Subject: Solar-charged autonomous underwater vehicle

We equip a marine station on an exposed northern coast. It needs an unmanned vehicle that surveys the water by itself for weeks. By day it floats, charges from the sun, takes a satellite fix and reports to our shore radio at 430 MHz. Then it dives and travels on stored energy. We would take two a year, each with a stand.

It must work to 1,000 m in seawater, and in air from -5 to 45 °C. Our mission plan allows an average draw of 33 W for 10 hours under way, cruising at about 0.7 m/s, with 1 m/s available against a current. It must recharge at sea without a visit. If power or control fails, it must come up by itself.

The station's van and boat set the size. On its stand the vehicle may be 2.0 m long, 0.85 m wide and 0.65 m high, and the two together may weigh 135 kg. The boat's crane has one hook. Its bridle legs stand at 60° to the horizontal, often only two of them carry, and a swell can double the load.

The crew must be able to make the propulsion dead from outside before they put their hands near it. They must also reach the outside electrical connections on deck with hand tools, without opening anything sealed. Please leave one spare connection, 5 V and I2C, for a small sensor.

This is a middle-priced instrument: cost matters, but not before getting it back. We understand that you have a machine shop and an assembly bench, with outside suppliers for castings, mouldings, welding, sheet work, plastics, printed parts, coatings, electronics and marine fittings.

## Design

## What the brief asks in numbers

- **Depth:** 1,000 m of seawater is 10.1 MPa.
- **Energy:** 33 W × 10 h = 330 Wh.
- **Lifting:** I take the vehicle at 100 kg. Two carrying legs at 60° each pull 981 / 2 / sin 60° = 566 N, or 1,130 N in a swell.
- **Volume:** at two a year no part repays a mould or a die.

## Carrying enough sun within 0.85 m

Two stock 30 W panels, 616 × 495 mm, give 60 W.

| Choice | Options | Result |
|---|---|---|
| Panels | On the hull's own back | 240 mm × 1 m is 0.24 m², good for about 24 W. Loses |
| | Side by side | 990 mm wide at least. Too wide |
| | In line on a fixed wing over a round hull | 1 m long, 616 mm wide. Chosen |
| Diving | Ballast pump | Works against 10.1 MPa, and a fault can leave the vehicle down. Loses |
| | Slightly buoyant, held down by speed and a flap | Rises when the propeller stops. Chosen |
| Drives | Air-filled | The sea pushes a 10 mm shaft in with 10.1 × 78.5 = 790 N. Loses |
| | Oil-filled, sprung 0.2 bar over the sea | Seals see almost no pressure. Chosen |

The wing is 730 mm across and 65 mm thick. It floods, and eighteen blocks of 1,000 m foam carry it. I aim for 11 N of spare buoyancy. At 0.7 m/s (251 Pa) on about 1 m² of wing and flap, holding that down takes a lift coefficient of only 0.04.

## Keeping 10.1 MPa out

The hull is 6061-T6 tube, 240 mm outside and 216 mm inside. At the seal bores the wall is 11 mm, where the hoop stress is 2 × 10.1 × 120² / (120² - 109²) = 115 MPa, against a yield of about 275. Over the 904 mm between the closures' spigots, the thin-tube formula puts buckling near 30 MPa. A 6 mm wall would buckle near 5 MPa.

Two O-rings seal each end. The radial screws and the pin that places the hull in the wing lie outboard of them, so none pierces the dry space.

The front closure is a 10 mm crown. The rear one is flat, because it carries thirteen ports. Its 30 mm plate sees 1.24 × 10.1 × 92² / 30² = 118 MPa, and about twice that at a hole's edge. Of the hull's sections worked out here, this is the most stressed.

## Energy and stopping

Four nickel-metal hydride batteries of 9.6 V and 18 Ah lie low in the hull. Worked between 20 and 80%, they give 4 × 9.6 × 18 × 0.6 = 415 Wh. Each has its own fuse and diodes, so one can fail without stopping the rest. The sun powers the charge controller directly, so flat cells can recover.

The cells charge only above 0 °C, and the sea can be at -2 °C. So each battery has a 5 W heater foil, fed from the panels. At an estimated loss of 2 W/K, the four foils' 20 W warm 13 kg of cells by 5 K in about 1.3 h. While the cells charge, the panels fall to some 12 V, and the foils' 10 W hold that warmth. They then take 0.8 of the 3.5 A. The cells cool again overnight, so over two days 34 Ah need 34 / 2.7 + 2 × 1.3 = 15 h of full sun before losses.

The drives' supply itself runs through a plug under the wing's port side. If the plug only closed the control line of the supply's switch, a switch that failed closed would leave the drives live. Three contacts each way share the 12.5 A, so each carries 4.2 A against a rating of 5. A 15 A fuse ahead of them keeps a chafed lead from blowing the fuses of all four batteries. With the plug out, no drive turns. A magnet held to the hull's side also switches logic and drives off.

## Propeller, rudder and flap

| Axis | Needs at 1 m/s | Has |
|---|---|---|
| Propeller | 0.39 N m at 1,056 rpm (estimate) | 0.42 N m, direct brushless motor |
| Rudder | 51 N × 29 mm = 1.5 N m, in the propeller's wash of about 2 m/s | 5 N m |
| Flap | 41 N × 40 mm = 1.6 N m | 5 N m |

Rudder and flap share one actuator design. A gear motor giving 0.87 N m drives a 24:1 worm at a worst efficiency of 24%: 0.87 × 24 × 0.24 = 5 N m. The worm holds without a brake or current. The excess is for waves, and a tolerance ring slips at 9 N m before they hurt the teeth. At that torque the output bearings carry an estimated 2,000 and 1,240 N against static ratings of 2,370 and 1,270, so there is little to spare.

The flap's actuator lies in the wing and works through two equal 18 mm cranks and a link. The rudder's hangs above the stock. A floating ring couples them, and its slot lets the tail draw straight aft with the rudder amidships.

## Lifting on one hook

Four 5 mm stainless eyes bolt through the wing to two 12 mm aluminium cross members, to which the hull's bands bolt too. Between diagonal eyes, the inward share of a leg's pull is 230 N. Beside the 36 mm hole it gives 230 × 20 / 79 = 58 MPa of bending, plus 5 of tension. A swell doubles this to about 130 MPa, under the roughly 205 MPa yield of 316.

A lift shouldn't hang on routed ABS, so the cross members take the bending alone. At 8 mm thick, a swell would give 981 N × 150 mm / 469 mm³ = 314 MPa beside their slots, over the yield of about 275. At 12 mm it is 314 × (8 / 12)² = 139 MPa, about half the yield. 16 mm would leave only 20 mm under the ribs' notches for the leads' 21 mm plugs, and cost twice the buoyancy.

The inward pull, 460 N in a swell, presses the eyes against the wing's edge. If the ABS gave way there, it would add 460 N × 83 mm / 1,056 mm³ = 36 MPa to the members, which still hold at 175. The eyes' feet would reach (981 × 25 + 460 × 94) / 308 = 220 MPa, over their yield of 205, so the eyes do need that edge.

Against 8 mm, the thicker members and the thinner foam above them cost 9 N. Two foam blocks ahead of the first bay give back 5 N, and leaving the aft trim stations empty 4 N.

## Making two a year

| Pieces | Material | Process, and what it asks |
|---|---|---|
| Hull tube, closures | 6061-T6 | Turned; stepped bores let the O-rings pass the screw holes |
| Actuator cases | 6061-T6 | Milled and drilled from four sides |
| Thruster housing, actuator lids, motor cans | 6061-T6 | Turned; seats that must align share a chucking where possible |
| Wing, flap | ABS | Routed from both sides; pockets with cutter-sized corners |
| Belly skin, hatch | ABS | Laser-cut flat |
| Nose, tail, dome fairing, mast, rudder, propeller | PA12 | Powder-printed; free curves without tooling |
| Chassis, fins, bow plate, covers | 5052-H32 | Laser-cut; the chassis also bent |
| Eyes, hull bands | 316 | Laser-cut and bent |
| Shafts | 316 | Turned |
| Flap link, rudder coupling | Phosphor bronze | Cut or turned, then reamed; runs on stainless |
| Saddles, cell holders | Acetal | Routed |
| Stand | HDPE plates, 6061 rods | Routed; sawn and tapped |

A laminated wing would need a mould for two pieces a year, so routed plate wins.

Panels, motors, worm sets, bearings, seals, foam, batteries, connectors and compensators are bought.

## Leads that are hard to cross or trap

Eleven connectors of eight kinds sit on the rear closure, and no plug fits another kind's socket. The rudder's and the flap's plugs are alike and can still be swapped, so the rudder's plugs and sockets are marked red and the flap's white. Nine leads rise through an opening over the tail into the wing; the propeller's stays in the tail, and one connector is spare. No cable crosses a moving joint. The compass sits under the dome with the satellite receiver, some 230 mm above the nearest cells.

## Assembly and service

Actuators and thruster are closed, filled with oil under vacuum and bled. The chassis is built on the rear closure and slides into the tube. The wing comes down on two saddles, and two lined bands draw the hull up to it. Panels follow, then the stand, the leads and the tail. The arming plug goes in last.

For service, the crew pulls the arming plug, takes out six screws and draws the tail 200 mm aft. That bares the connectors with the hull still sealed.

## Check against the brief

| Target | Verdict |
|---|---|
| 1,000 m | Hull tube holds by calculation; rear plate, acrylic dome and whole vehicle to be pressure-tested |
| 33 W for 10 h | Met with new cells in mild water: 415 Wh against 330. Cold, age and diodes draw on that fifth, so the capacity at -2 °C must be measured |
| 0.7 m/s, 1 m/s available | To be tested; 1 m/s uses 93% of the motor's rated torque |
| Recharge at sea | Not shown for every season, and slow: 34 Ah at 3.5 A is 10 h of full sun before losses, so two clear days or more. Afloat, the logic takes up to 5 Ah a day besides, and the panels lie awash; the yield in the station's darkest month must be worked out |
| Comes up by itself | To be tested: 11 N lifts it, if it is trimmed so and nothing floods. In water under about 1,014 kg/m³ none of that is left, so we must ask for the station's lowest density and ballast the vehicle for it |
| 2.0 × 0.85 × 0.65 m | Met: 1.78 × 0.746 × 0.552 m, over screw heads and mast |
| 135 kg with stand | Not yet shown: rated 111.5 kg; the sum of the pieces comes nearer 121, which leaves 14 kg for the changes still to be made, and it must be summed again once the drop weight and its foam have a size |
| One-hook lift | To be tested: by calculation the cross members bear a swell's bending without the wing's help, and the eyes with the wing's edge behind them. Diagonal legs also twist one member against the other, with at least 981 N × 0.367 m = 360 N m, which falls to the wing and the bands' grip; that has to be worked out, and then the whole vehicle needs a proof lift |
| -5 to 45 °C | To be tested: it runs, and heater foils warm the cells to where they can charge, but their heat loss is an estimate. A recharge in freezing water takes 15 h of full sun before losses. In the heat, charging stops at 45 °C; how warm the cells and the ABS deck get in the sun isn't worked out yet, and must be |
| Propulsion made dead | Met: a magnet at the hull's side stops the propeller from a metre ahead of it; the plug, some 0.3 m from the blades, then breaks the drives' supply. If the supply's switch fails closed, the magnet still silences the computer, and the plug still cuts the drives off |
| Connections within reach | Met, from behind the stand's aft plate |
| Spare 5 V and I2C | Met; the sensor's bracket is left to the user |
| Satellite fix | To be tested in waves: 11 N lifts only some 1.1 litres out of the water, so the dome stands about 65 mm above it |
| 430 MHz radio | To be tested; tune the antenna wet before potting |
| Middle price | Not costed; bought parts and shop hours must be summed before release |

These weak spots remain, and two of them must be cured:

- Spare buoyancy is small. Blocked vents could trap more than a litre of air and double it, so the grooves under the panels must stay clear of paint and growth.
- There is no drop weight and no pinger, so a flooded hull is lost. The brief puts getting it back before cost, so both must go in and work without the main batteries; the weight's size, the pinger's place, and the foam to carry both, have to be worked out. The weight can answer only a small leak: a full hull takes in some 30 kg of water, and a weight to match, with 19 kg of foam, would bring the 121 kg to about 170, so there the pinger only marks where it lies.
- There is no lamp for the surface at night. A recharge of two days leaves it afloat in the dark, where a small boat can strike it, so it needs a flashing lamp good for 1,000 m, with its own battery. Its place above the water, and the trim with its weight, have to be worked out.
- Once a wave has pushed rudder or flap against its end stop, the tolerance ring no longer limits the load. What a wave then puts on the stop's 4 mm pin must be worked out before release, and the stop strengthened if it is too much.

## Not yet sure to come back

The model that follows has no lamp, drop weight or pinger yet, and they hold up its release.

design.py (build123d, millimetres) builds the pieces and their assembly, and ends with product, the parts list, where each made piece names the folder of its shop programs. Its other words: bodies: what moves as one, the first standing still; joins: how the copies of a body hold; joints: a tree, each at 0 in the pose drawn; loops: pins that close a linkage; couples: gears, screws, belts and cables; cables: drawn only; order: each copy with the way it comes from, and how far; show: about six seconds of the product at work; yearly: how many are made in a year; spec: the ratings, loads, sizes and flows of such a product; drives: what moves each axis. Part 1 of 4:

FILE: design.py
"""Solar-charged autonomous underwater vehicle on its stand. x runs aft from the nose, y to starboard, z up from the floor."""
import math
from bisect import bisect
from collections import namedtuple
from itertools import accumulate

from build123d import *


# ---------------------------------------------------------------- sizes
PRESS, RING_PRESS = 0.02, 0.01  # by which the seats of pins and of bearings are smaller than they

# Pressure hull
HULL_D, AXIS_Z = 240, 180
RING_X, RING_W = 156, 12
TUBE_X = RING_X + RING_W
TUBE_L, TUBE_BORE = 996, 216
TUBE_END = TUBE_X + TUBE_L
PILOT_D, PILOT_L, SEAL_D, SPIGOT_L, RECESS_D = 220, 19, 218, 46, 184  # stepped, so that the O-rings pass the screw holes
MAIN_CORD, MAIN_GROOVE_D, MAIN_GROOVE_W, MAIN_GROOVES = 3.5, 212.4, 4.8, (26, 35)
SKIRT_D, SKIRT_L, FAIRING_WALL = 231.6, 18, 4  # the closures' spigots for nose cap and tail
CROWN_R, CROWN_D, CROWN_WALL, PLATE_T = 150, 208, 10, 30
BOSS_D, BOSS_Z, TRIM_D, TRIM_T, TRIM_DISCS, ANODE = 30, -84, 100, 10, 3, (44, 10)  # the seat of the trim weights and of an anode
RADIALS, HULL_SCREW_AT, SKIRT_SCREW_AT = (45, 135, 225, 315), 11, 10
TAIL_ANGLES = (0, 180, 225, 315)  # the screws of rear closure and tail lie clear of the wing
JACK_PCD, JACK_ANGLES = 224.6, (90, 270)  # two M4 screws, put in for the purpose, push a closure off the tube
HULL_PIN_D, HULL_PIN_L, HULL_PIN_X = 8, 28, TUBE_END - HULL_SCREW_AT  # it places the hull in the wing, lengthwise and in roll
SOCKETS = {"front panel": (72, 34), "flap motor": (38, 34), "propeller": (0, 34), "rudder motor": (-38, 34), "rear panel": (-72, 34),
           "flap sensor": (51, 68), "dome": (17, 68), "radio": (-17, 68), "rudder sensor": (-51, 68), "payload": (0, 0), "arming": (-44, 0)}
Shell = namedtuple("Shell", "name thread pitch across sleeve length")
MICRO, STANDARD = Shell("7/16-20", 11.11, 1.27, 19, 16, 29), Shell("5/8-18", 15.88, 1.41, 25, 22, 33)  # wet-mate connectors with UNF threads
CONNECTORS = {  # name: sockets, shell, contacts, rating. No plug fits a socket of another kind
    "Bulkhead connector": (("front panel", "rear panel"), MICRO, 2, "2 contacts of 10 A"), "Motor connector": (("flap motor", "rudder motor"), MICRO, 3, "3 contacts of 10 A"),
    "Dome connector": (("dome",), MICRO, 4, "4 contacts of 10 A"), "Sensor connector": (("flap sensor", "rudder sensor"), MICRO, 5, "5 contacts of 5 A"),
    "Payload connector": (("payload",), MICRO, 6, "6 contacts of 5 A"), "Propeller connector": (("propeller",), STANDARD, 8, "8 contacts of 10 A"),
    "Radio connector": (("radio",), MICRO, 1, "coaxial, 50 ohm, to 1 GHz"), "Arming connector": (("arming",), MICRO, 8, "8 contacts of 5 A")}
SHELLS = {socket: shell for sockets, shell, _, _ in CONNECTORS.values() for socket in sockets}
DEPTH_PORT, VALVE_PORT, ANODE_AT = (-58, -48), (58, -48), (0, -68)

# Wing
DECK_Z, BELLY_Z, HALF_SPAN, TRAILING_X = 370, 305, 365, 1780
TOP_R, LOW_R, TRAILING_R, TRAILING_Z = 14, 12, 12, 345
BOW_PLAN = [(138, 0, 40), (255, 84, 400), (486, 165, 30), (606, HALF_SPAN, 30)]  # x, y, radius
BOW_KNEE_X, BOW_SLOPE, BOW_KNEE_R = 538, 8, 700
TOP_RUN_X, LOW_RUN_X, TIP_R = 1696, 1656, 20
NOTCH_X, NOTCH_Y, NOTCH_R = 1637, 240, 6.5  # the flap's square ends clear the notch's round corners
SKIN_T, SKIN_Y, CEILING_Z, STRIP_Z, POCKET_R = 2, 351, 366, 357, 11
EDGE_BREAK = 0.3  # of the bow plate's open edge
SKIN_X = (216, 500, 1376, 1633, 1655)  # bow plate, belly skin, hatch, and the hatch's two ears
STRIP_Y, WALL_Y, PAD_L, CHANNEL_Y = 279, 344, 42, 24
BAYS_X, BULKHEAD_X, RIB_W, RIB_NOTCH_Z, RIB_SCREW_Y = (612, 1629), (1372, 1388), 24, 343, 110  # a rib stands over each saddle, and its notch passes a plug
LEAD_WAY_D, LEAD_LANE, BOW_WAY_X, BOW_WAY_Z, CROSS_WAY_Z = 24, 28, 440, 335, 340  # every way of a lead passes its moulded plug of 21
TIE_X, TIE_Y, TIE_RIB_W, TIE_HOLE = 1535, 51, 14, 7  # two screws tie the stern's horn to two ribs beside the rudder's actuator
ARMING_AT, ARMING_OPENING, CLIP_W, CLIP_T = (1540, -310, 340), (110, 48), 12, 0.6  # the arming socket's face, over an opening in the hatch
VENTS_X, VENT_W = (660, 1050, 1260, 1420), 12  # each bay's air leaves by a groove under the panels
INSERT_L = {4: 8, 5: 10}  # every screw that ends in the wing has an insert
LANE_Y, LANE_Z, LANE_END_X, AFT_BAY_X, AFT_BAY_Y = 306, 361, 1650, 1608, 222  # the flap link's way
EYE_X, EYE_SCREW_X, EYE_SCREW_Y, EYE_SEAT_Z = (660, 1190), 25, 327, 360.3
EYE_T, EYE_BEND, EYE_W, EYE_FOOT_Y, EYE_Z, EYE_R, EYE_HOLE, EYE_SIDE_Z, EYE_SHOULDER_Z = 5, 5, 74, 312, 378, 26, 36, 338, 316
MEMBER_T, MEMBER_W, MEMBER_Y, MEMBER_TAB, MEMBER_TAB_Y = 12, 70, 342, 72, 158
BAND_AT, BAND_W, BAND_T, BAND_BEND, BAND_SCREW_Y, BAND_FOOT_Y, LINER_T, LINER_SQUEEZE = 58, 25, 4, 4, 137, 148, 3, 0.6
SADDLE_Y, SADDLE_EAR, BAND_HOLE, BAND_GAP = 85, 6, 7, 3  # the nuts draw the band's feet up across the gap
ISOLATOR = (8, 11.5, 13, 1.5)  # shank, its length, flange, its thickness: keeps a band's screw off the aluminium
FOAM_W, PORT_FOAM_W, EDGE_FOAM, STERN_FOAM, FOAM_Y, STERN_FOAM_Y, FOAM_GAP = 248, 222, (214, 55, 46), (184, 136), 27, 60, 4  # more foam to starboard offsets the flap's actuator
SHORT_FOAM_L = 140  # the blocks ahead of the lanes of the panels' leads
FORE_FOAM = (60, 138, 50)  # one on either side, ahead of the first bay
TRIM_FOAM_L, TRIM_FOAM_AT, PORT_STERN_W = 66, ((804, 1), (872, 1), (1300, 1), (1368, 1), (1511, 1)), 210  # aft end and side; with them the vehicle floats level, with 11 N to spare in seawater
AFT_TRIM_AT = (1416, 300)  # two stations behind the hatch, empty as drawn, for up to two discs of 50 x 15 each; with the one in the nose they set weight, pitch and list
CABLE_DROP_X, CABLE_DROP = 1262, (52, 64)
BOW_SCREWS, BOW_NUT_ROOM = ((240, 47, 25), (433, 124, 50)), 7  # x, y, length
HATCH_SCREWS = ((1382, 110), (1382, 330), (1620, 232), (1620, 334))
FIN_T, FIN_SCREWS_X, FIN_SCREW_Z = 4, (1559, 1642, 1719), 341
FIN_PLAN = [(1528, 359, 2), (1729, 359, 8), (1729, 318, 0), (1724, 150, 8), (1670, 150, 8), (1528, 314, 6)]

# Solar panels
PANEL_L, PANEL_W, PANEL_T, PANEL_X = 495, 616, 3, (842.5, 1347.5)
EYELET_X, EYELET_Y = 203, 289
SOLAR_CELL, SOLAR_ROWS, SOLAR_COLUMNS = (116, 58), 4, 9
BOX_Y, LEAD_HOLE, LEAD_SLOT_W = 286, (45, 322), 12
PLUG_HOLE_Y = 293  # the lead's slot is a keyhole, whose wide end lies under the panel

# Antennas
MAST_X, MAST_TOP, COLLAR_Z, COLLAR, FOOT_Z, FOOT_T, FOOT_END_X, FOOT_SCREW = 203, 552, 366, (48, 30), 318, 6, 217, (184, 14)
DOME_X, DOME_Z, DOME_R, DOME_WALL, DOME_SEAT_Z, DOME_LIP_D, DOME_LIP_T = 328, 402, 35, 7, 397.5, 78, 3
DOME_RING_D, DOME_RING_Z, DOME_THREAD = 88, (390, 403), 82
CUP_D, CUP_Z, CUP_FLOOR, CUP_SCREW_Y = 72, 357, 12, 24
WELL_D, COMPASS_SEAT, COMPASS_BORE, GPS_WAY_R, GPS_WAY_W = 34, 19.5, 40, 24, 8  # the leads part in a well under the compass, and the receiver's goes up a groove beside it
HUMP = [(217.5, 31, 340, 2.4), (228, 38, 363, 2.4), (250, 43, 378, 2.3), (290, 47, 385, 2.3), (330, 47, 387, 2.3), (368, 42, 388, 2.1),
        (400, 32, 381, 1.7), (440, 19, 370, 1.6), (470, 9, 365.5, 1.6), (490, 3, 364.5, 1.8)]  # x, half width, top, fullness
HUMP_WAIST, HUMP_TOE, SEAM = 0.9, 0.14, (0.8, 0.5)  # the fairing's flanks flare into the deck; width and depth of a seam
HUMP_SCREWS, HUMP_SINK = ((238, 30, 344.5), (396, 20, 362)), 8  # x, y, seat; width of the heads' recesses

# Flap
FLAP_X, FLAP_Z, FLAP_R, FLAP_Y, FLAP_EDGE, FLAP_EDGE_Z, FLAP_RANGE = 1670, 340, 30, 238, 3, 346, 45
STUB_D, JOURNAL_D, STUB_IN, STUB_PIN_AT = 16, 12, 45, 25
COVER_T, COVER_SCREWS, COVER_THIRD, COVER_VENT = 4, ((1636, 260), (1684, 260)), (1660, 319), (1660, 286)
BLOCK_W, BLOCK_Z = 22, 328
PORT_COVER = [(1620, 243, 5), (1700, 243, 5), (1700, 277, 5), (1620, 277, 5)]
CRANK_COVER = [(1620, 243, 5), (1700, 243, 5), (1700, 306, 8), (1671, 332, 8), (1647, 332, 8), (1620, 288, 8)]
CRANK_Y, CRANK_T, CRANK_ARM, CRANK_HUB, CRANK_PIN_D, LINK_T, LINK_W = 279, 10, 18, 20, 6, 5, 12
FLAP_DRIVE_X = 1567
MOUNT_T, MOUNT_X, MOUNT_Y, MOUNT_INSET = 3, (1480, 1593), (205, 304), 10  # the flap's actuator hangs from a plate in the deck, under the rear panel
DRIVE_ROOM_X, DRIVE_ROOM_Y, MOUNT_RIB_Y = (1408, 1612), (227, 281), 200
AFT_VENT_X, AFT_VENTS_Y = 1412, (-130, 130, sum(DRIVE_ROOM_Y) / 2)  # the air of the two rooms outside the tie ribs, and of the flap actuator's room, leaves by a cross groove

# Tail
HORN_SEAM_Z, TAIL_SLOT_L = 292, 122
TAIL_X, TAIL_JOINT_X, TAIL_LAP, TAIL_WALL = TUBE_END + RING_W, 1290, 14, 5
TAIL = [(TAIL_X, 120, 60, 300, 2), (1200, 120, 60, 300, 2), (1245, 115, 61, 301, 2.05), (1290, 104, 63, 302, 2.15), (1350, 82, 66, 303, 2.3),
        (1410, 56, 70, 303.5, 2.6), (1460, 32, 73, 303.5, 2.9), (1490, 17, 76, 303, 3), (1525, 9, 82, 300, 3)]  # x, half width, bottom, top, fullness
APERTURE_X, APERTURE_R, SKEG_Z, SKEG_R, HORN_Z, HORN_W, STERN_END_X = 1482, 40, 108, 15, 280, 36, 1634
RUDDER_X, RUDDER_LEAD, RUDDER_CHORD, RUDDER_T, RUDDER_RANGE, STOCK_D, RUDDER_SCREW_Z = 1590, 32, 122, 20, 35, 10, 194
BUSH_L, BUSH_D, TOP_BUSH_Z, TONGUE_T, TONGUE_TOP = 10, 12, 289, 6, 309.5
HEAD_D, HEAD_Z, HEAD_PIN_Z, STOCK_TOP, HEAD_ROOM = 20, 290.3, 296, 302, 24  # the stock's head
KEY_W, KEY_FLOOR, KEY_START, PRINT_PLAY = 3, 3.5, 4, 0.25  # the blade's key runs in a keyway of the stock
# The rudder's coupling is an Oldham ring: it floats 2 each way on its pin, and the tongue slides in its slot, so the tail draws straight aft
COUPLING_D, COUPLING_BORE, COUPLING_Z, COUPLING_FLOOR, COUPLING_PIN_D, COUPLING_PIN_Z = 28, 16, (-36.5, -23.5), -32, 4, -27.5  # along the actuator's output
COUPLING_ROOM, TONGUE_WAY = 34, 14
PIN_SCREW, PIN_SCREW_WAY = (3, 4), 4  # the pin slips into the shaft, so no press loads the bearings; a set screw holds it, and goes in through a hole in the ring
TONGUE_L, TONGUE_PLAY, TONGUE_LEAD = 16, 0.08, 30  # beyond this length the tongue tapers and the slot flares at that angle: they find each other from 3.8 off
EAR_T, EAR_R, EAR_ROOT, EAR_WASHER = 12, 12, 30, (5.3, 15, 2)  # the horn's ears, which the tie screws draw against the hatch
PROP_Z, PROP_PITCH, BLADES, BLADE_EDGE, HUB_D, HUB_L = 193, 110, 3, 0.6, 30, 30
BLADE = [(12, 22, 5), (22, 30, 4.6), (35, 43, 3.8), (48, 50, 3.1), (58, 45, 2.6), (65, 31, 2.2), (68.8, 13, 2)]  # radius, chord, thickness of the 140 propeller

# Thruster, along its own z from the housing's flange
THRUSTER_X, FLANGE_D, FLANGE_T, FLANGE_PCD, BARREL_D, BARREL_L, SNOUT_L = 1392, 80, 8, 70, 60, 54, 96
STATOR_D, STATOR_Z, STACK, ROTOR_BORE, FRONT_BEARING_Z, REAR_BEARING_Z, END_COVER_T, END_PORT_R = 50, 22, 14, 26, 4, 70, 10, 18
HUB_Z, DRIVE_PIN_Z, SEAT_D = 100, 103, 22 - RING_PRESS  # the seat takes 6900 bearings and the lip seals

# Actuator, about its output axis, with the worm along x
MODULE, TEETH, SHIFT, WORM_D, WORM_L, WORM_BORE, WORM_HUB, BACKLASH = 1.25, 24, -0.4, 15, 16, 8, 12, 0.2  # a bought worm set
WHEEL_D, WHEEL_OD, WHEEL_W, WHEEL_BORE, WHEEL_HUB, WORM_LEAD = TEETH * MODULE, 32.4, 10, 14, 17, math.pi * MODULE
WORM_Y = (WORM_D + WHEEL_D) / 2 + SHIFT * MODULE
CASE_X, CASE_Y, CASE_Z = (-42, 36), (-19, 40.5), (-18.5, 24)
CHAMBER_D, CHAMBER_TOP, SENSOR_D, SENSOR_Z = 34, 6, 20, 21.5
CLUTCH_W, WHEEL_PIN_D, WHEEL_PIN_L, STOP_TOP, STOP_ANGLE = 10, 4, 22, 11, 49  # the stop pin ends short of the round corners of its room
NEAR_BEARING_X, FAR_BEARING_X, SET_SCREW_X, WORM_PIN_X = -23, 15, -14.5, 11.5
CAN_WALL, CAN_L, CAN_D, CAN_FLATS, CAN_THREAD, CAN_BORE = 7, 111, 36, (34, 14), 33, 28.9
PLUG_HEAD, PLUG_PILOT, PLUG_SPIGOT, PLUG_CUP, PLUG_SCREW_AT = 8, (31, 7.5), 13.5, (20, 10), 5  # the plug goes in straight, stepped so that its O-ring passes the screw holes; the leads' slack lies in its cup
LID_T, LID_BEARING_Z, TOP_BEARING_Z, SEAL_W, SLIDE = 4.5, -15.5, 10.5, 6, 0.02  # the output's bearings stand on either side of the wheel; SLIDE: play of a ring in its seat
OUT_END, OUT_TOP, WHEEL_PIN_Z, CRANK_PIN_Z = -35, 17.5, 7.6, -30
SENSOR_PORT, SENSOR_LEAD_Z, OIL_PORT, BUTTON_AT, BLEED_R = (-5, 15.8), 18.4, (-7.5, -6.5), (27, 28), 12
CUP_SLOPE, BLEED_FROM = 31, 7.3  # the cup's floor is the point of its drill; the radius at which the bleed way leaves it
SENSOR_WAY, SENSOR_SOCKET, SENSOR_SOCKET_R = (5, 17.8), (5, 4, 2.9), 7.4  # diameter and height of the hole that passes the plug of the encoder's lead; its keyed socket
TOP_MOUNTS, SIDE_MOUNTS = ((30, 0), (-2, 33), (-20, 3)), ((19, -14), (19, 18), (-7, -14), (-14, 18))
BUTTON = (16, 6, 2)  # diameter, height and floor of the zinc anode on each drive

# Planetary gear motor, from its data sheet
GEAR_MOTOR_D = 28  # gearbox diameter
GEAR_MOTOR_MOTOR = 27.7  # motor diameter
GEAR_MOTOR_GEAR = 33  # gearbox length, longer with each stage
GEAR_MOTOR_CAN = 47  # motor length behind it
GEAR_MOTOR_ENC = 0  # encoder's length behind the motor, without its plug; 0 without one
GEAR_MOTOR_SHAFT = 6  # shaft diameter
GEAR_MOTOR_FLAT = 5.5  # shaft thickness at the flat
GEAR_MOTOR_CUT = 12  # length of the flat
GEAR_MOTOR_E = 18  # shaft length from the front face
GEAR_MOTOR_BOSS = 16  # centring boss diameter
GEAR_MOTOR_BH = 2  # centring boss height
GEAR_MOTOR_PCD = 22  # bolt circle
GEAR_MOTOR_N = 4  # tapped holes
GEAR_MOTOR_MS = 3  # thread of the holes
GEAR_MOTOR_DEEP = 5  # depth of the holes

# Chassis and boards
TRAY_Z, TRAY_T, TRAY_BEND, TRAY_Y, TRAY_SIDE, TRAY_X = 160, 2, 2, 95, 34, (216, 1105)
BRACKET_T, BRACKET_POST, BRACKET_ARM, BRACKET_SCREW_Z, BRACKET_SCREWS_X = 10, (12, 102), (100, 28), 45, (25, 88)  # two of them carry the loaded chassis, 78 N m, from the rear closure
CELL_D, CELL_L, CELL_R, CELL_ANGLES, STRAP_T = 43, 91, 82, (-46.5, -15.5, 15.5, 46.5), 0.3
HOLDER_T, HOLDER_D, HOLDER_PITCH, HOLDER_SCREW_Y = 12, 215.6, 186, 84
HORN_TOP, LIMBER = 40, (12, 6)  # the holders' horns keep the chassis down in the tube; leak water runs through their limber notches
HOLDER_X = [236 + HOLDER_PITCH * k for k in range(5)]
PACK_L = 2 * CELL_L + 2 * STRAP_T
TERMINAL_AT, LEAD_Y, GROMMET = 20, 60, (14, 18, 22)  # bore, hole and flange: it passes a battery's XT30 and XH plugs
BOARD_T, BOARD_CORNER, BOARD_HOLE, BOARD_INSET, STANDOFF_L = 1.6, 3, 3.2, 4.5, 8
BOARD_Z = TRAY_Z + TRAY_T + STANDOFF_L - TRAY_T
POWER, COMPUTER, DRIVER, MODEM = (200, 108), (130, 96), (80, 76), (96, 60)
POWER_POSTS = ((-16.5, 1), (52, 1), (-24, -1), (36, -1))  # x, side
POWER_X, COMPUTER_X, DRIVER_X, MODEM_X = 712, 535, (865, 957, 1049), 400
POWER_PLUGS = {**{f"pack {k + 1}": (34 * k - 72, 47) for k in range(4)}, "front panel": (62.5, 46), "rear panel": (74, 46),
               "flap": (22, -46), "rudder": (52, -46), "propeller": (78, -46), "computer": (-42, -47), "start": (-76, -47), "stop": (-64, -47), "arming": (91, 27.5)}
REED, REED_Y, REED_X = (23, 14, 6), -84, {"start": 570, "stop": 455}  # within 35 of the hull's port side, where a hand-held magnet works them
COMPUTER_PLUGS = {"power": (34, -41), "flap": (-36, 41), "rudder": (-2, 41), "propeller": (32, 41), "flap sensor": (58, 22), "rudder sensor": (58, -4),
                  "depth": (0, -41), "aft leak": (-18, -41), "bow leak": (-28, -41), "payload": (-42, -41), "dome": (-58, -14), "modem": (-58, 14)}
DRIVER_PLUGS = {"supply": (-32, 17), "motor": (0, 31), "signal": (-10, -32), "hall": (19, -32)}

# Stand
STAND_X, STAND_T, STAND_Y, STAND_H, CRADLE_R = (597, 1200), 60, 368, BELLY_Z, 123
ROD_D, RODS, DISC_D, DISC_T = 16, ((222, 27), (297, 266)), 50, 4
ROD_L = STAND_X[1] - STAND_X[0] - STAND_T - 2 * DISC_T

# ---------------------------------------------------------------- modelling helpers
SIDES = (1, -1)
FORE, AFT, PORT, STARBOARD, UP, DOWN = (-1, 0, 0), (1, 0, 0), (0, -1, 0), (0, 1, 0), (0, 0, 1), (0, 0, -1)
ON_BASE = (Align.CENTER, Align.CENTER, Align.MIN)
COARSE = {3: 0.5, 4: 0.7, 5: 0.8, 6: 1, 8: 1.25}
CLEAR = {3: 3.4, 4: 4.5, 5: 5.5, 6: 6.6, 8: 9}
SINK = {3: 6.9, 4: 9.2, 5: 11.6}  # for ISO 10642 heads
Bore = namedtuple("Bore", "at along d depth tap pitch tap_depth sink ream flat", defaults=(0, 0, 0, 0, 0, False))


def sin(degrees):
    return math.sin(math.radians(degrees))


def cos(degrees):
    return math.cos(math.radians(degrees))


def tan(degrees):
    return math.tan(math.radians(degrees))


def facing(at, z, x=None):
    """The place at a point whose z axis points along z."""
    return Plane(at, x_dir=x or ((0, 1, 0) if abs(Vector(z).X) > 0.9 else (1, 0, 0)), z_dir=z).location


def lengthwise(x, z=AXIS_Z):
    """The place of a round piece whose axis points aft."""
    return facing((x, 0, z), AFT)


def tapped(at, along, m, depth, pitch=None, through=0):
    pitch = pitch or COARSE[m]
    return Bore(at, along, round((m - pitch) * 20) / 20, through or depth + 3 * pitch, m, pitch, depth)


def clear(at, along, m, depth, sunk=False):
    return Bore(at, along, CLEAR[m], depth, sink=SINK[m] if sunk else 0)


def insert_seat(at, along, m, depth):
    return Bore(at, along, m + 1, depth)


def reamed(at, along, d, depth):
    return Bore(at, along, round(d - 0.2, 1), depth, ream=d)


def drill(holes):
    """Cuts drilled, tapped, reamed and countersunk holes in the part that is being built."""
    tools = []
    for h in holes:
        r, wide = h.d / 2, (h.tap or h.ream or h.d) / 2
        lead = 0 if h.flat else 0.5
        mouth = [(h.sink / 2 + lead, -lead), (wide, h.sink / 2 - wide)] if h.sink else [(wide, -lead)]
        step = h.tap_depth or h.depth - 0.5
        rest = [(wide, step), (r, step)] if wide > r and step < h.depth else []
        points = [(0, -lead), *mouth, *rest, (r if rest else wide, h.depth), (0, h.depth + (0 if h.flat else r / tan(59)))]
        tools.append(Solid.revolve(Face(Wire.make_polygon([(a, 0, b) for a, b in points])), 360, Axis.Z).moved(facing(h.at, h.along)))
    add(tools, mode=Mode.SUBTRACT)


def turned(*corners):
    """The half section of a turned piece, from (diameter, z) or (diameter, z, chamfer) corners."""
    spots, points = [Vector(c[0] / 2, 0, c[1]) for c in corners], []
    for k, (spot, corner) in enumerate(zip(spots, corners)):
        points += [spot + (spots[j % len(spots)] - spot).normalized() * corner[2] for j in (k - 1, k + 1)] if len(corner) > 2 else [spot]
    return Face(Wire.make_polygon(points))


def groove(root, top, z, width):
    """The corners of a groove or relief in a half section, in rising z."""
    return [(top, z), (root, z), (root, z + width), (top, z + width)]


def rounded(corners, z=0, radius=0):
    """A flat face from (x, y) or (x, y, radius) corners."""
    spots, ends, edges = [Vector(c[0], c[1], z) for c in corners], [], []
    for k, (spot, corner) in enumerate(zip(spots, corners)):
        r = corner[2] if len(corner) > 2 else radius
        a, b = (spots[k - 1] - spot).normalized(), (spots[(k + 1) % len(spots)] - spot).normalized()
        half = a.get_angle(b) / 2
        ends.append((spot + a * (r / tan(half)), spot + b * (r / tan(half))))
        if r:
            edges.append(Edge.make_three_point_arc(ends[-1][0], spot + (a + b).normalized() * (r / sin(half) - r), ends[-1][1]))
    edges += [Edge.make_line(p[1], q[0]) for p, q in zip(ends, ends[1:] + ends[:1]) if (p[1] - q[0]).length > 1e-6]
    face = Face(Wire.combine(edges)[0])
    return face if face.normal_at().Z > 0 else -face


def both_sides(half):
    """Corners of the starboard half, followed by their images to port."""
    return [*half, *((c[0], -c[1], *c[2:]) for c in reversed(half) if c[1])]


def flipped(corners, side):
    return [(c[0], side * c[1], *c[2:]) for c in corners]


def grown(face, by):
    return Face(face.outer_wire().offset_2d(by))


def prism(face, z0, z1):
    return Solid.extrude(face.moved(Location((0, 0, z0 - face.center().Z))), (0, 0, z1 - z0))


def superellipse(x, half, z0, z1, n, toe=0):
    """A closed outline across x; n is 2 for an ellipse, and more for a fuller one; toe: by what share it flares at mid-height."""
    power = lambda v: math.copysign(abs(v) ** (2 / n), v) if abs(v) > 1e-9 else 0
    flare = lambda v: 1 + toe * math.exp(-(v / 0.25) ** 2)
    fine = [Vector(x, half * power(sin(k / 2)) * flare(power(cos(k / 2))), (z0 + z1) / 2 - (z1 - z0) / 2 * power(cos(k / 2))) for k in range(721)]
    run = [0, *accumulate((b - a).length for a, b in zip(fine, fine[1:]))]
    spots = [(bisect(run, s := run[-1] * k / 40) - 1, s) for k in range(40)]
    points = [fine[i] + (fine[i + 1] - fine[i]) * ((s - run[i]) / (run[i + 1] - run[i])) for i, s in spots]
    return Wire([Edge.make_spline(points, periodic=True, parameters=list(range(41)))])


def between(rows, x):
    """The row at x, on curves that pass through the given rows and never overshoot them."""
    rates = [[(v - u) / (b[0] - a[0]) for u, v in zip(a, b)] for a, b in zip(rows, rows[1:])]
    slopes = [rates[0], *([2 * p * q / (p + q) if p * q > 0 else 0 for p, q in zip(a, b)] for a, b in zip(rates, rates[1:])), rates[-1]]
    k = min(max(bisect([r[0] for r in rows], x) - 1, 0), len(rows) - 2)
    h = rows[k + 1][0] - rows[k][0]
    t = (x - rows[k][0]) / h
    return [(1 + 2 * t) * (1 - t) ** 2 * a + t * (1 - t) ** 2 * h * p + t * t * (3 - 2 * t) * b + t * t * (t - 1) * h * q for a, b, p, q in zip(rows[k], rows[k + 1], slopes[k], slopes[k + 1])]


def steps(a, b, count):
    return [a + (b - a) * k / count for k in range(count + 1)]


def radial(r, z, angle):
    """A point on a cylinder about z, and the way in."""
    return (r * cos(angle), r * sin(angle), z), (-cos(angle), -sin(angle), 0)


def polar(pcd, z, angles):
    return [radial(pcd / 2, z, a)[0] for a in angles]


def posts_of(size):
    """Where a board is held: at its corners, and the long power board behind its middle plugs too."""
    x, y = (s / 2 - BOARD_INSET for s in size)
    return [*((a * x, b * y) for a in SIDES for b in SIDES), *((at, b * y) for at, b in POWER_POSTS if size == POWER)]


# ---------------------------------------------------------------- pressure hull
TUBE_HOLES = [clear(*radial(HULL_D / 2, z, a), 5, 13, sunk=True) for z, angles in ((HULL_SCREW_AT, RADIALS), (TUBE_L - HULL_SCREW_AT, TAIL_ANGLES)) for a in angles]
HULL_PIN_HOLE = reamed(*radial(HULL_D / 2, HULL_PIN_X - TUBE_X, 90), HULL_PIN_D - PRESS, 13)
FRONT_HOLES = [*(tapped(*radial(PILOT_D / 2 - 0.1, HULL_SCREW_AT, a), 5, 7.5) for a in RADIALS),
               *(tapped(*radial(SKIRT_D / 2, -RING_W - SKIRT_SCREW_AT, a), 4, 10) for a in RADIALS)]
TRIM_HOLE = tapped((0, 0, BOSS_Z), UP, 6, 12)
REAR_RADIAL_HOLES = [*(tapped(*radial(PILOT_D / 2 - 0.1, -HULL_SCREW_AT, a), 5, 7.5) for a in TAIL_ANGLES),
                     *(tapped(*radial(SKIRT_D / 2, RING_W + SKIRT_SCREW_AT, a), 4, 10) for a in TAIL_ANGLES)]
PORTS = {name: tapped((*at, RING_W), DOWN, shell.thread, 15, shell.pitch, through=PLATE_T + 1)
         for name, at in {**SOCKETS, "depth": DEPTH_PORT, "valve": VALVE_PORT}.items() for shell in [SHELLS.get(name, MICRO)]}
ANODE_HOLE = tapped((*ANODE_AT, RING_W), DOWN, 6, 12)
REAR_INNER_HOLES = [tapped((s * (TRAY_Y - TRAY_T - BRACKET_T / 2), a * BRACKET_SCREW_Z, -SPIGOT_L), UP, 5, 10) for s in SIDES for a in SIDES]
NOSE_HOLES = [clear(*radial(HULL_D / 2, RING_X - SKIRT_SCREW_AT, a), 4, 5, sunk=True) for a in RADIALS]


def jack_holes(way):
    """Through a closure's skirt, and tapped through its flange; way points into the tube."""
    return [*(clear(p, (0, 0, way), 4, SKIRT_L) for p in polar(JACK_PCD, -way * (RING_W + SKIRT_L), JACK_ANGLES)),
            *(tapped(p, (0, 0, way), 4, RING_W + 1.5, through=RING_W + 3) for p in polar(JACK_PCD, -way * RING_W, JACK_ANGLES))]


def make_hull_tube():
    mouth = [(PILOT_D, 0, 0.6), (PILOT_D, PILOT_L), (SEAL_D, PILOT_L + 3.5), (SEAL_D, SPIGOT_L + 2), (TUBE_BORE, SPIGOT_L + 4)]
    with BuildPart() as tube:
        revolve(turned((HULL_D, TUBE_L, 0.5), (HULL_D, 0, 0.5), *mouth, *((c[0], TUBE_L - c[1], *c[2:]) for c in reversed(mouth))), Axis.Z)
        drill([*TUBE_HOLES, HULL_PIN_HOLE])
    return tube.part


def spigot(way):
    """Corners of a closure's spigot, from the flange to the mouth of the recess."""
    land = SEAL_D - 0.1
    corners = [(PILOT_D - 0.2, 0), (PILOT_D - 0.2, PILOT_L - 2), (land, PILOT_L), *(c for z in MAIN_GROOVES for c in groove(MAIN_GROOVE_D, land, z, MAIN_GROOVE_W)),
               (land, SPIGOT_L, 1.5), (RECESS_D, SPIGOT_L, 1)]
    return [(c[0], way * c[1], *c[2:]) for c in corners]


CROWN_Z = -RING_W - SKIRT_L + math.sqrt(CROWN_R ** 2 - (CROWN_D / 2) ** 2)
CROWN_FLOOR = CROWN_Z - math.sqrt((CROWN_R - CROWN_WALL) ** 2 - 25 ** 2)  # the middle of the hollow is drilled flat


def make_front_closure():
    front = -RING_W - SKIRT_L
    with BuildPart() as closure:
        with Locations((0, 0, CROWN_Z)):
            Sphere(CROWN_R)
        split(bisect_by=Plane.XY.offset(front), keep=Keep.BOTTOM)
        revolve(turned((0, BOSS_Z), (BOSS_D, BOSS_Z, 1), (BOSS_D, front), (0, front)), Axis.Z)
        revolve(turned((0, front), (SKIRT_D, front, 1), (SKIRT_D, -RING_W), (HULL_D, -RING_W, 0.5), (HULL_D, 0, 0.5), *spigot(1), (RECESS_D, front + 4), (0, front + 4)), Axis.Z)
        with BuildPart(mode=Mode.SUBTRACT):
            with Locations((0, 0, CROWN_Z)):
                Sphere(CROWN_R - CROWN_WALL)
            with Locations((0, 0, CROWN_FLOOR)):
                Cylinder(RECESS_D / 2, 60, align=ON_BASE, mode=Mode.INTERSECT)
        drill([*FRONT_HOLES, TRIM_HOLE, *jack_holes(1)])
    return closure.part


def rear_blank():
    back, inside = RING_W + SKIRT_L, RING_W - PLATE_T
    with BuildPart() as closure:
        revolve(turned((0, RING_W), (202, RING_W), (202, back, 1), (SKIRT_D, back, 1), (SKIRT_D, RING_W), (HULL_D, RING_W, 0.5), (HULL_D, 0, 0.5), *spigot(-1), (RECESS_D, inside, 2), (0, inside)), Axis.Z)
    return closure.part


def make_rear_closure():
    with BuildPart() as closure:
        add(rear_blank())
        drill([*REAR_RADIAL_HOLES, *PORTS.values(), ANODE_HOLE, *REAR_INNER_HOLES, *jack_holes(-1)])
    return closure.part


def make_nose_cap():
    r = HULL_D / 2
    with BuildPart() as cap:
        with BuildSketch(Plane.XZ):
            with BuildLine():
                for radius in (r, r - FAIRING_WALL):
                    CenterArc((0, r), radius, -90, 90)
                Polyline((r, r), (r, RING_X), (r - FAIRING_WALL, RING_X), (r - FAIRING_WALL, r))
                Line((0, 0), (0, FAIRING_WALL))
            make_face()
        revolve(axis=Axis.Z)
        with Locations((0, 0, r + 2)):
            Cylinder(4.5, HULL_D + 2, rotation=(90, 0, 0), mode=Mode.SUBTRACT)  # vent above, drain below: the cap floods
        drill(NOSE_HOLES)
    return cap.part


# ---------------------------------------------------------------- wing
def bow_z(x):
    return DECK_Z - (BOW_KNEE_X - x) * tan(BOW_SLOPE)


def run_radius(x, rise):
    """Radius of the arc that leaves a flat at x and meets the trailing edge's round, whose centre is rise away."""
    return ((TRAILING_X - TRAILING_R - x) ** 2 + rise ** 2 - TRAILING_R ** 2) / (2 * (rise - TRAILING_R))


TOP_RUN_R, LOW_RUN_R = run_radius(TOP_RUN_X, DECK_Z - TRAILING_Z), run_radius(LOW_RUN_X, TRAILING_Z - BELLY_Z)
SKIN_Z = BELLY_Z + SKIN_T
MEMBER_Z = SKIN_Z + MEMBER_T
MEMBER_PLACES = [Location((EYE_X[0], 0, SKIN_Z)), Location((EYE_X[1], 0, SKIN_Z), (0, 0, 180))]
BAND_X = (EYE_X[0] + BAND_AT, EYE_X[1] - BAND_AT)
BAY_X = ((BAYS_X[0], BAND_X[0] - RIB_W // 2), (BAND_X[0] + RIB_W // 2, BAND_X[1] - RIB_W // 2), (BAND_X[1] + RIB_W // 2, BULKHEAD_X[0]), (BULKHEAD_X[1], BAYS_X[1]))
PANEL_PLACES = [Location((PANEL_X[0], 0, DECK_Z)), Location((PANEL_X[1], 0, DECK_Z), (0, 0, 180))]
LEAD_HOLES = [(PANEL_X[0] + LEAD_HOLE[0], LEAD_HOLE[1]), (PANEL_X[1] - LEAD_HOLE[0], -LEAD_HOLE[1])]
EYELETS = [(x + a * EYELET_X, b * EYELET_Y) for x in PANEL_X for a in SIDES for b in SIDES]
EYE_SCREWS = [(x + a * EYE_SCREW_X, s * EYE_SCREW_Y) for x in EYE_X for s in SIDES for a in SIDES]
RUDDER_DRIVE = Location((RUDDER_X, 0, CEILING_Z - CASE_Z[1]))
MOUNT_Z = DECK_Z - MOUNT_T
FLAP_DRIVE = facing((FLAP_DRIVE_X, CRANK_Y + CRANK_T / 2 + CRANK_PIN_Z, MOUNT_Z - CASE_Y[1]), PORT)
DRIVES = (RUDDER_DRIVE, FLAP_DRIVE)
RUDDER_DRIVE_SCREWS = [(RUDDER_X + x, y) for x, y in TOP_MOUNTS]
FLAP_DRIVE_SCREWS = [(FLAP_DRIVE_X + x, FLAP_DRIVE.position.Y - z) for x, z in SIDE_MOUNTS]
MOUNT_SCREWS = [(x + a * MOUNT_INSET, y + b * MOUNT_INSET) for x, a in zip(MOUNT_X, SIDES) for y, b in zip(MOUNT_Y, SIDES)]
MOUNT_EYELET = (PANEL_X[1] + EYELET_X, EYELET_Y)
BAND_SCREWS = [(x, s * BAND_SCREW_Y) for x in BAND_X for s in SIDES]
TIE_SCREWS = [(TIE_X, s * TIE_Y) for s in SIDES]


def wing_plan(end=TRAILING_X, tip=TIP_R):
    return rounded(both_sides([*BOW_PLAN, (end, HALF_SPAN, tip)]))


def notch_plan():
    return rounded(both_sides([(NOTCH_X, NOTCH_Y, NOTCH_R), (TRAILING_X + 40, NOTCH_Y)]))


def rebate_plan():
    """The seat of bow plate, belly skin and hatch, just inside the rounded lower edge."""
    return rounded(both_sides([(SKIN_X[0], 40, 8), (261, 72, 280), (495, 154, 43), (614, SKIN_Y, 17), (SKIN_X[4], SKIN_Y, 8), (SKIN_X[4], 256, 8), (SKIN_X[3], 256, 8)]))


def member_plan():
    half = [(-MEMBER_W / 2, MEMBER_Y, 8), (MEMBER_W / 2, MEMBER_Y, 8), (MEMBER_W / 2, MEMBER_TAB_Y + 30, 20), (MEMBER_TAB, MEMBER_TAB_Y, 12)]
    return rounded(both_sides(half))


def oblong(xs, ys, radius):
    return rounded([(xs[0], ys[0]), (xs[1], ys[0]), (xs[1], ys[1]), (xs[0], ys[1])], radius=radius)


def lead_way():
    """Right through the bow, under the mast's foot and the dome's fairing: the plugs of both antennas go in here."""
    return oblong((MAST_X - LEAD_WAY_D / 2, DOME_X + LEAD_WAY_D / 2), (-LEAD_WAY_D / 2, LEAD_WAY_D / 2), POCKET_R)


def belly_pockets():
    """Each room under the deck as (outline, height of its ceiling)."""
    (a0, a1), (b0, b1), (c0, c1), (d0, d1) = BAY_X
    room = lambda half, z: (rounded(both_sides(half), radius=POCKET_R), z)
    inner, outer = (TIE_Y - s * TIE_RIB_W / 2 for s in SIDES)
    aft_bay = [(d0, outer), (d1, outer), (d1, AFT_BAY_Y - 44), (AFT_BAY_X, MOUNT_RIB_Y)]
    pockets = [room([(284, 66), (440, 100)], 329), room([(412, 96), (520, 110)], 346), room([(492, 128), (581, STRIP_Y), (a0 + 30, STRIP_Y)], 358),
               *(room([(x0, STRIP_Y), (x1, STRIP_Y)], CEILING_Z) for x0, x1 in BAY_X[:3]),
               room([(d0, inner), (d1, inner)], CEILING_Z), (rounded([*aft_bay, (d0, MOUNT_RIB_Y)], radius=POCKET_R), CEILING_Z),
               (rounded(flipped([*aft_bay, (AFT_BAY_X, STRIP_Y - 5), (d0, STRIP_Y - 5)], -1), radius=POCKET_R), CEILING_Z),
               room([(d0, outer + 24), (d0 + LEAD_LANE, outer + 24)], CROSS_WAY_Z),
               (lead_way(), bow_z(DOME_X) + 4), room([(DOME_X - LEAD_WAY_D, LEAD_WAY_D / 2), (BOW_WAY_X, LEAD_WAY_D / 2)], BOW_WAY_Z),
               (oblong((d0, AFT_BAY_X), (MOUNT_RIB_Y - 30, STRIP_Y), POCKET_R), STRIP_Z), (oblong(DRIVE_ROOM_X, DRIVE_ROOM_Y, POCKET_R), MOUNT_Z + 0.3),
               *(room([(x - 24, CHANNEL_Y), (x + 48, CHANNEL_Y)], z) for x, z in ((a1, RIB_NOTCH_Z), (b1, RIB_NOTCH_Z), (c1, 358)))]
    for x0, x1, wall in ((b0, b1, WALL_Y), (EYE_X[1] + PAD_L, c1, WALL_Y), (d0, AFT_BAY_X, WALL_Y - 4)):  # along the edges the deck is thick enough for the panel screws
        strip = [(x0, STRIP_Y - 30), (x1, STRIP_Y - 30), (x1, wall), (x0, wall)]
        pockets += [(rounded(flipped(strip, s), radius=POCKET_R), STRIP_Z) for s in SIDES]
    lane = rounded([(AFT_BAY_X - 30, CRANK_Y), (LANE_END_X, CRANK_Y), (LANE_END_X, LANE_Y + 2), (AFT_BAY_X - 30, LANE_Y + 2)], radius=POCKET_R)
    return [*pockets, (lane, LANE_Z)]


def belly_seats():
    tongue_way = oblong((BAYS_X[1] - 15, NOTCH_X + 10), (-TONGUE_WAY / 2, TONGUE_WAY / 2), 6.5)
    return [(rebate_plan(), SKIN_Z), *((grown(member_plan(), 0.4).moved(p), MEMBER_Z) for p in MEMBER_PLACES), (lead_way(), SKIN_Z), (tongue_way, TONGUE_TOP + 1)]


def block_plan():
    (x0, y), (x1, _) = COVER_SCREWS
    r = BLOCK_W / 2
    return rounded([(x0 - r, y - r), (x1 + r, y - r), (x1 + r, y + r), (x0 - r, y + r)], radius=r)


def mount_plan():
    return oblong(MOUNT_X, MOUNT_Y, 8)


def deck_pockets():
    """The seats of the flap's pivots, their covers and its actuator's plate, the vents' grooves and the slots of the panels' leads, as (outline, height of its floor)."""
    pockets = [(grown(rounded(c), 0.3), DECK_Z - COVER_T) for c in (CRANK_COVER, flipped(PORT_COVER, -1))]
    for s in SIDES:
        way = [(FLAP_X - 9, NOTCH_Y - 8), (FLAP_X + 9, NOTCH_Y - 8), (FLAP_X + 9, 262), (FLAP_X - 9, 262)]
        seat = grown(block_plan(), 0.1)
        pockets += [(seat if s > 0 else seat.mirror(Plane.XZ), BLOCK_Z), (rounded(flipped(way, s), radius=5.5), BLOCK_Z)]
    for (x, y), s in zip(LEAD_HOLES, SIDES):
        pockets += [(oblong((x - LEAD_SLOT_W / 2, x + LEAD_SLOT_W / 2), (s * PLUG_HOLE_Y, y + s * LEAD_SLOT_W / 2), 5.5), STRIP_Z - 1)]
    crank_room = [(FLAP_X - 12, 260), (FLAP_X + 12, 260), (FLAP_X + 12, 275), (FLAP_X + 24, 275), (FLAP_X + 24, LANE_Y), (FLAP_X - 34, LANE_Y), (FLAP_X - 34, 275), (FLAP_X - 12, 275)]
    vent = rounded(both_sides([(VENTS_X[0] - VENT_W, VENT_W / 2), (VENTS_X[-1] + VENT_W, VENT_W / 2)]), radius=5.5)
    cross_vent = oblong((AFT_VENT_X - VENT_W / 2, AFT_VENT_X + VENT_W / 2), (AFT_VENTS_Y[0] - VENT_W, AFT_VENTS_Y[-1] + VENT_W), 5.5)
    return [*pockets, (rounded(crank_room, radius=5.5), BLOCK_Z), *((way, DECK_Z - 1) for way in (vent, cross_vent)), (grown(mount_plan(), 0.3), MOUNT_Z)]


DECK_INSERTS = [*(insert_seat((*p, MOUNT_Z if p == MOUNT_EYELET else DECK_Z), DOWN, 5, 15) for p in EYELETS), *(insert_seat((*p, MOUNT_Z), DOWN, 4, 12) for p in MOUNT_SCREWS),
                *(insert_seat((x, s * y, bow_z(x) + 0.4), DOWN, 4, 13) for x, y, _ in HUMP_SCREWS for s in SIDES),
                *(insert_seat((FOOT_SCREW[0], s * FOOT_SCREW[1], FOOT_Z), DOWN, 4, 15) for s in SIDES),
                *(insert_seat((x, s * y, BLOCK_Z), DOWN, 4, 11) for x, y in COVER_SCREWS for s in SIDES), insert_seat((*COVER_THIRD, DECK_Z - COVER_T), DOWN, 4, 11)]
VENTS = [*((x, 0) for x in VENTS_X), *((AFT_VENT_X, y) for y in AFT_VENTS_Y)]
WING_TOP_HOLES = [*DECK_INSERTS, *(Bore((*p, DECK_Z), DOWN, 5, 6) for p in VENTS),
                  *(clear((x, y, DECK_Z), DOWN, 4, 5, sunk=True) for x, y in RUDDER_DRIVE_SCREWS),
                  *(Bore((x, s * PLUG_HOLE_Y, DECK_Z), DOWN, LEAD_WAY_D, DECK_Z - STRIP_Z + 1, flat=True) for (x, _), s in zip(LEAD_HOLES, SIDES)),
                  *(Bore((*p, DECK_Z), DOWN, ISOLATOR[2] + 1, DECK_Z - MEMBER_Z + 1) for p in BAND_SCREWS),
                  *(Bore((x, y, DECK_Z), DOWN, 12.5, DECK_Z - EYE_SEAT_Z, flat=True) for x, y in EYE_SCREWS),
                  *(clear((x, y, EYE_SEAT_Z), DOWN, 6, EYE_SEAT_Z - MEMBER_Z + 1) for x, y in EYE_SCREWS),
                  *(Bore((x, s * y, bow_z(x) + 1), DOWN, 8, bow_z(x) + 1 - BELLY_Z + BOW_NUT_ROOM - length, flat=True) for x, y, length in BOW_SCREWS for s in SIDES),
                  *(clear((x, s * y, BELLY_Z - BOW_NUT_ROOM + length), DOWN, 4, length - BOW_NUT_ROOM - 1) for x, y, length in BOW_SCREWS for s in SIDES)]
RIB_HOLES = [insert_seat((x, s * RIB_SCREW_Y, MEMBER_Z), UP, 5, 15) for x in BAND_X for s in SIDES]
WING_BELLY_HOLES = [insert_seat((x, s * y, SKIN_Z), UP, 4, 13) for x, y in HATCH_SCREWS for s in SIDES]
AFT_TRIM_HOLES = [insert_seat((AFT_TRIM_AT[0], s * AFT_TRIM_AT[1], STRIP_Z), UP, 5, 14) for s in SIDES]
TIE_HOLES = [insert_seat((*p, SKIN_Z), UP, 5, 15) for p in TIE_SCREWS]
CLIP_HOLE = insert_seat((ARMING_AT[0] - 28, ARMING_AT[1], STRIP_Z), UP, 4, 9.5)
WING_UNDER_HOLES = [*RIB_HOLES, *AFT_TRIM_HOLES, *WING_BELLY_HOLES, *TIE_HOLES, CLIP_HOLE]

WING_SIDE_HOLES = [insert_seat((x, s * HALF_SPAN, z), (0, -s, 0), 5, 15) for s in SIDES for x, z in (*((x, FIN_SCREW_Z) for x in FIN_SCREWS_X), *((x, EYE_SIDE_Z) for x in EYE_X))]
WING_INSERTS = {name: [h for h in DECK_INSERTS + WING_UNDER_HOLES + WING_SIDE_HOLES if h.d == m + 1] for name, m in (("Wing insert", 4), ("Large wing insert", 5))}


def wing_body():
    """The wing's outside: its plan under the deck line, with the upper and the lower edge rounded."""
    beyond, below, lead = TRAILING_X + 30, BELLY_Z - 40, BOW_KNEE_R * tan(BOW_SLOPE / 2)
    edge = Vector(TRAILING_X - TRAILING_R, TRAILING_Z)
    with BuildPart() as body:
        with BuildSketch(Plane.XZ):
            with BuildLine():
                ramp = Line((BOW_PLAN[0][0], bow_z(BOW_PLAN[0][0])), (BOW_KNEE_X - lead * cos(BOW_SLOPE), DECK_Z - lead * sin(BOW_SLOPE)))
                knee = TangentArc(ramp @ 1, (BOW_KNEE_X + lead, DECK_Z), tangent=ramp % 1)
                deck = Line(knee @ 1, (TOP_RUN_X, DECK_Z))
                run = TangentArc(deck @ 1, (beyond, DECK_Z - TOP_RUN_R + math.sqrt(TOP_RUN_R ** 2 - (beyond - TOP_RUN_X) ** 2)), tangent=(1, 0))
                Polyline(run @ 1, (beyond, below), (BOW_PLAN[0][0], below), ramp @ 0)
            make_face()
        extrude(amount=HALF_SPAN + 20, both=True)
        add(prism(wing_plan(beyond + 10, 0), below - 10, DECK_Z + 10), mode=Mode.INTERSECT)
        tops = [f for f in body.faces() if f.normal_at().Z > 0.5]
        fillet([e for f in tops for e in f.edges() if sum(e in g.edges() for g in tops) == 1 and e.center().X < beyond - 1], TOP_R)
        with BuildPart(mode=Mode.INTERSECT) as lower:
            add(prism(wing_plan(beyond + 10, 0), BELLY_Z, DECK_Z + 10))
            fillet([e for e in lower.edges().group_by(Axis.Z)[0] if e.center().X < beyond], LOW_R)
        with BuildSketch(Plane.XZ):  # under and behind the round trailing edge
            with BuildLine():
                low = edge + (edge - Vector(LOW_RUN_X, BELLY_Z + LOW_RUN_R)).normalized() * TRAILING_R
                high = edge + (edge - Vector(TOP_RUN_X, DECK_Z - TOP_RUN_R)).normalized() * TRAILING_R
                TangentArc((LOW_RUN_X, BELLY_Z), low, tangent=(1, 0))
                ThreePointArc(low, (TRAILING_X, TRAILING_Z), high)
                Polyline(high, (high.X, DECK_Z + 5), (beyond + 5, DECK_Z + 5), (beyond + 5, below), (LOW_RUN_X, below), (LOW_RUN_X, BELLY_Z))
            make_face()
        extrude(amount=HALF_SPAN + 20, both=True, mode=Mode.SUBTRACT)
        add(prism(notch_plan(), below, DECK_Z + 10), mode=Mode.SUBTRACT)
    return body.part


def make_wing():
    with BuildPart() as wing:
        add(wing_body())
        for outline, ceiling in belly_seats() + belly_pockets():
            add(prism(outline, BELLY_Z - 1, ceiling), mode=Mode.SUBTRACT)
        for outline, floor in deck_pockets():
            add(prism(outline, floor, DECK_Z + 1), mode=Mode.SUBTRACT)
        with Locations((FOOT_END_X + 0.3, 0, FOOT_Z)):
            Box(80, 160, 20, align=(Align.MAX, Align.CENTER, Align.MIN), mode=Mode.SUBTRACT)  # seat of the mast's foot
        drill(WING_TOP_HOLES + WING_UNDER_HOLES + WING_SIDE_HOLES)
    return wing.part


def skin_plan(x0, x1):
    """The part of the underside between two seams."""
    return (grown(rebate_plan(), -0.4) & rounded(both_sides([(x0 + 0.2, 400), (x1 - 0.2, 400)]))).faces()[0]


BOW_SPOTS = [(x, s * y) for x, y, _ in BOW_SCREWS for s in SIDES]


def make_bow_plate():
    with BuildPart() as plate:
        extrude(skin_plan(SKIN_X[0] - 1, SKIN_X[1]), SKIN_T, dir=UP)
        chamfer(plate.edges().group_by(Axis.Z)[0], EDGE_BREAK)
        with Locations((300, 0), (440, 0)):
            Hole(5)  # floods and drains the bow
        with Locations(*BOW_SPOTS):
            Hole(2.5)
    return plate.part


def make_belly_skin():
    with BuildPart() as skin:
        with BuildSketch():
            add(skin_plan(SKIN_X[1], SKIN_X[2]))
            with Locations(*EYE_SCREWS, *BAND_SCREWS):
                Circle(4, mode=Mode.SUBTRACT)
            with Locations((HULL_PIN_X, 0)):
                Circle(HULL_PIN_D / 2 + 1, mode=Mode.SUBTRACT)
            with Locations(*((x, s * 320) for x in (780, 1040, 1300) for s in SIDES)):
                Circle(6, mode=Mode.SUBTRACT)  # floods and drains the wing
            with Locations((CABLE_DROP_X, 0)):
                RectangleRounded(*CABLE_DROP, 8, mode=Mode.SUBTRACT)
        extrude(amount=SKIN_T)
    return skin.part


def make_hatch():
    with BuildPart() as hatch:
        with BuildSketch():
            add(skin_plan(SKIN_X[2], SKIN_X[4] + 1))
            with Locations(*((x, s * y) for x, y in HATCH_SCREWS for s in SIDES)):
                Circle(2.5, mode=Mode.SUBTRACT)
            with Locations(*TIE_SCREWS):
                Circle(TIE_HOLE / 2, mode=Mode.SUBTRACT)
            with Locations((RUDDER_X, 0), (1480, 310)):
                Circle(COUPLING_ROOM / 2, mode=Mode.SUBTRACT)  # the rudder's coupling, and a drain
            with Locations(ARMING_AT[:2]):
                RectangleRounded(*ARMING_OPENING, 16, mode=Mode.SUBTRACT)  # a hand reaches the arming plug here
            with Locations((RUDDER_X, 0)):
                Rectangle(NOTCH_X - RUDDER_X, TONGUE_WAY, align=(Align.MIN, Align.CENTER), mode=Mode.SUBTRACT)  # the way of the stock's tongue as the tail is drawn aft
        extrude(amount=SKIN_T)
    return hatch.part


MEMBER_HOLES = [*(h for s in SIDES for h in (Bore((BAND_AT, s * BAND_SCREW_Y, 0), UP, ISOLATOR[0] + 0.2, MEMBER_T + 1), clear((BAND_AT, s * RIB_SCREW_Y, 0), UP, 5, MEMBER_T + 1, sunk=True))),
                reamed((EYE_X[1] - HULL_PIN_X, 0, 0), UP, HULL_PIN_D + 0.1, MEMBER_T + 2)._replace(sink=HULL_PIN_D + 2)]
MOUNT_HOLES = [clear((*p, MOUNT_T), DOWN, 4, MOUNT_T + 1, sunk=True) for p in MOUNT_SCREWS + FLAP_DRIVE_SCREWS]


def member_flat():
    with BuildSketch() as flat:
        add(member_plan())
        with Locations(*((a * EYE_SCREW_X, s * EYE_SCREW_Y) for a in SIDES for s in SIDES)):
            Circle(4, mode=Mode.SUBTRACT)
        with Locations((7, 0)):
            RectangleRounded(38, 210, 16, mode=Mode.SUBTRACT)
        with Locations((0, 255), (0, -255)):
            SlotOverall(100, 26, rotation=90, mode=Mode.SUBTRACT)
    return flat.face()


def make_cross_member():
    with BuildPart() as member:
        extrude(member_flat(), MEMBER_T, dir=UP)
        drill(MEMBER_HOLES)
    return member.part


def mount_flat():
    with BuildSketch() as flat:
        add(mount_plan())
        with Locations(MOUNT_EYELET, (MOUNT_X[0] + 2 * MOUNT_INSET, FLAP_DRIVE.position.Y)):  # a panel's screw, and a vent
            Circle(3, mode=Mode.SUBTRACT)
    return flat.face()


def make_actuator_plate():
    with BuildPart() as plate:
        extrude(mount_flat(), MOUNT_T, dir=UP)
        drill(MOUNT_HOLES)
    return plate.part


EYE_HOLES = [Bore((a * EYE_SCREW_X, EYE_SCREW_Y - HALF_SPAN, -EYE_T), UP, 7.5, EYE_T + 1) for a in SIDES]


def eye_upright():
    """The lifting eye's upright, from the end of its bend; heights count from the wing's underside."""
    shoulder, centre = Vector(EYE_W / 2, EYE_SHOULDER_Z - BELLY_Z), Vector(0, EYE_Z - BELLY_Z)
    reach = shoulder - centre
    touch = centre + reach.normalized().rotate(Axis.Z, math.degrees(math.acos(EYE_R / reach.length))) * EYE_R
    with BuildSketch() as upright:
        with BuildLine():
            Polyline(touch, shoulder, (EYE_W / 2, EYE_BEND), (-EYE_W / 2, EYE_BEND), (-shoulder.X, shoulder.Y), (-touch.X, touch.Y))
            ThreePointArc((-touch.X, touch.Y), centre + Vector(0, EYE_R), touch)
        make_face()
        with Locations(centre):
            Circle(EYE_HOLE / 2, mode=Mode.SUBTRACT)
        with Locations((0, EYE_SIDE_Z - BELLY_Z)):
            Circle(3, mode=Mode.SUBTRACT)
    return upright.sketch


def make_lifting_eye():
    with BuildPart() as eye:
        extrude(Plane.XZ * eye_upright(), EYE_T, dir=STARBOARD)
        foot = EYE_FOOT_Y - HALF_SPAN
        section = rounded([(foot, 0), (0, 0, EYE_BEND), (0, EYE_BEND), (EYE_T, EYE_BEND), (EYE_T, -EYE_T, EYE_BEND + EYE_T), (foot, -EYE_T)])
        extrude(Plane.YZ * section, EYE_W / 2, both=True)
        drill(EYE_HOLES)
    return eye.part


def make_fin():
    with BuildPart() as fin:
        with BuildSketch():
            add(rounded(FIN_PLAN))
            with Locations(*((x, FIN_SCREW_Z) for x in FIN_SCREWS_X)):
                Circle(CLEAR[5] / 2, mode=Mode.SUBTRACT)
        extrude(amount=FIN_T)
    return fin.part


SADDLE_TOP = BELLY_Z - AXIS_Z
SADDLE_HOLES = [clear((s * BAND_SCREW_Y, SADDLE_TOP, 0), (0, -1, 0), 6, SADDLE_EAR + 1) for s in SIDES]
BAND_R = HULL_D / 2 + LINER_T - LINER_SQUEEZE
EAR_Z = SADDLE_TOP - SADDLE_EAR
BAND_TOP = EAR_Z - BAND_GAP
BAND_HOLES = [Bore((s * BAND_SCREW_Y, BAND_TOP, 0), (0, -1, 0), BAND_HOLE, BAND_T + 1) for s in SIDES]


def make_saddle():
    half = [(BAND_FOOT_Y, SADDLE_TOP), (BAND_FOOT_Y, EAR_Z), (SADDLE_Y + 14, EAR_Z, 8), (SADDLE_Y - 14, 60)]
    with BuildPart() as saddle:
        with BuildSketch():
            add(rounded([*half, *((-c[0], *c[1:]) for c in reversed(half))]))
            Circle(HULL_D / 2, mode=Mode.SUBTRACT)
        extrude(amount=BAND_W / 2, both=True)
        drill(SADDLE_HOLES)
    return saddle.part
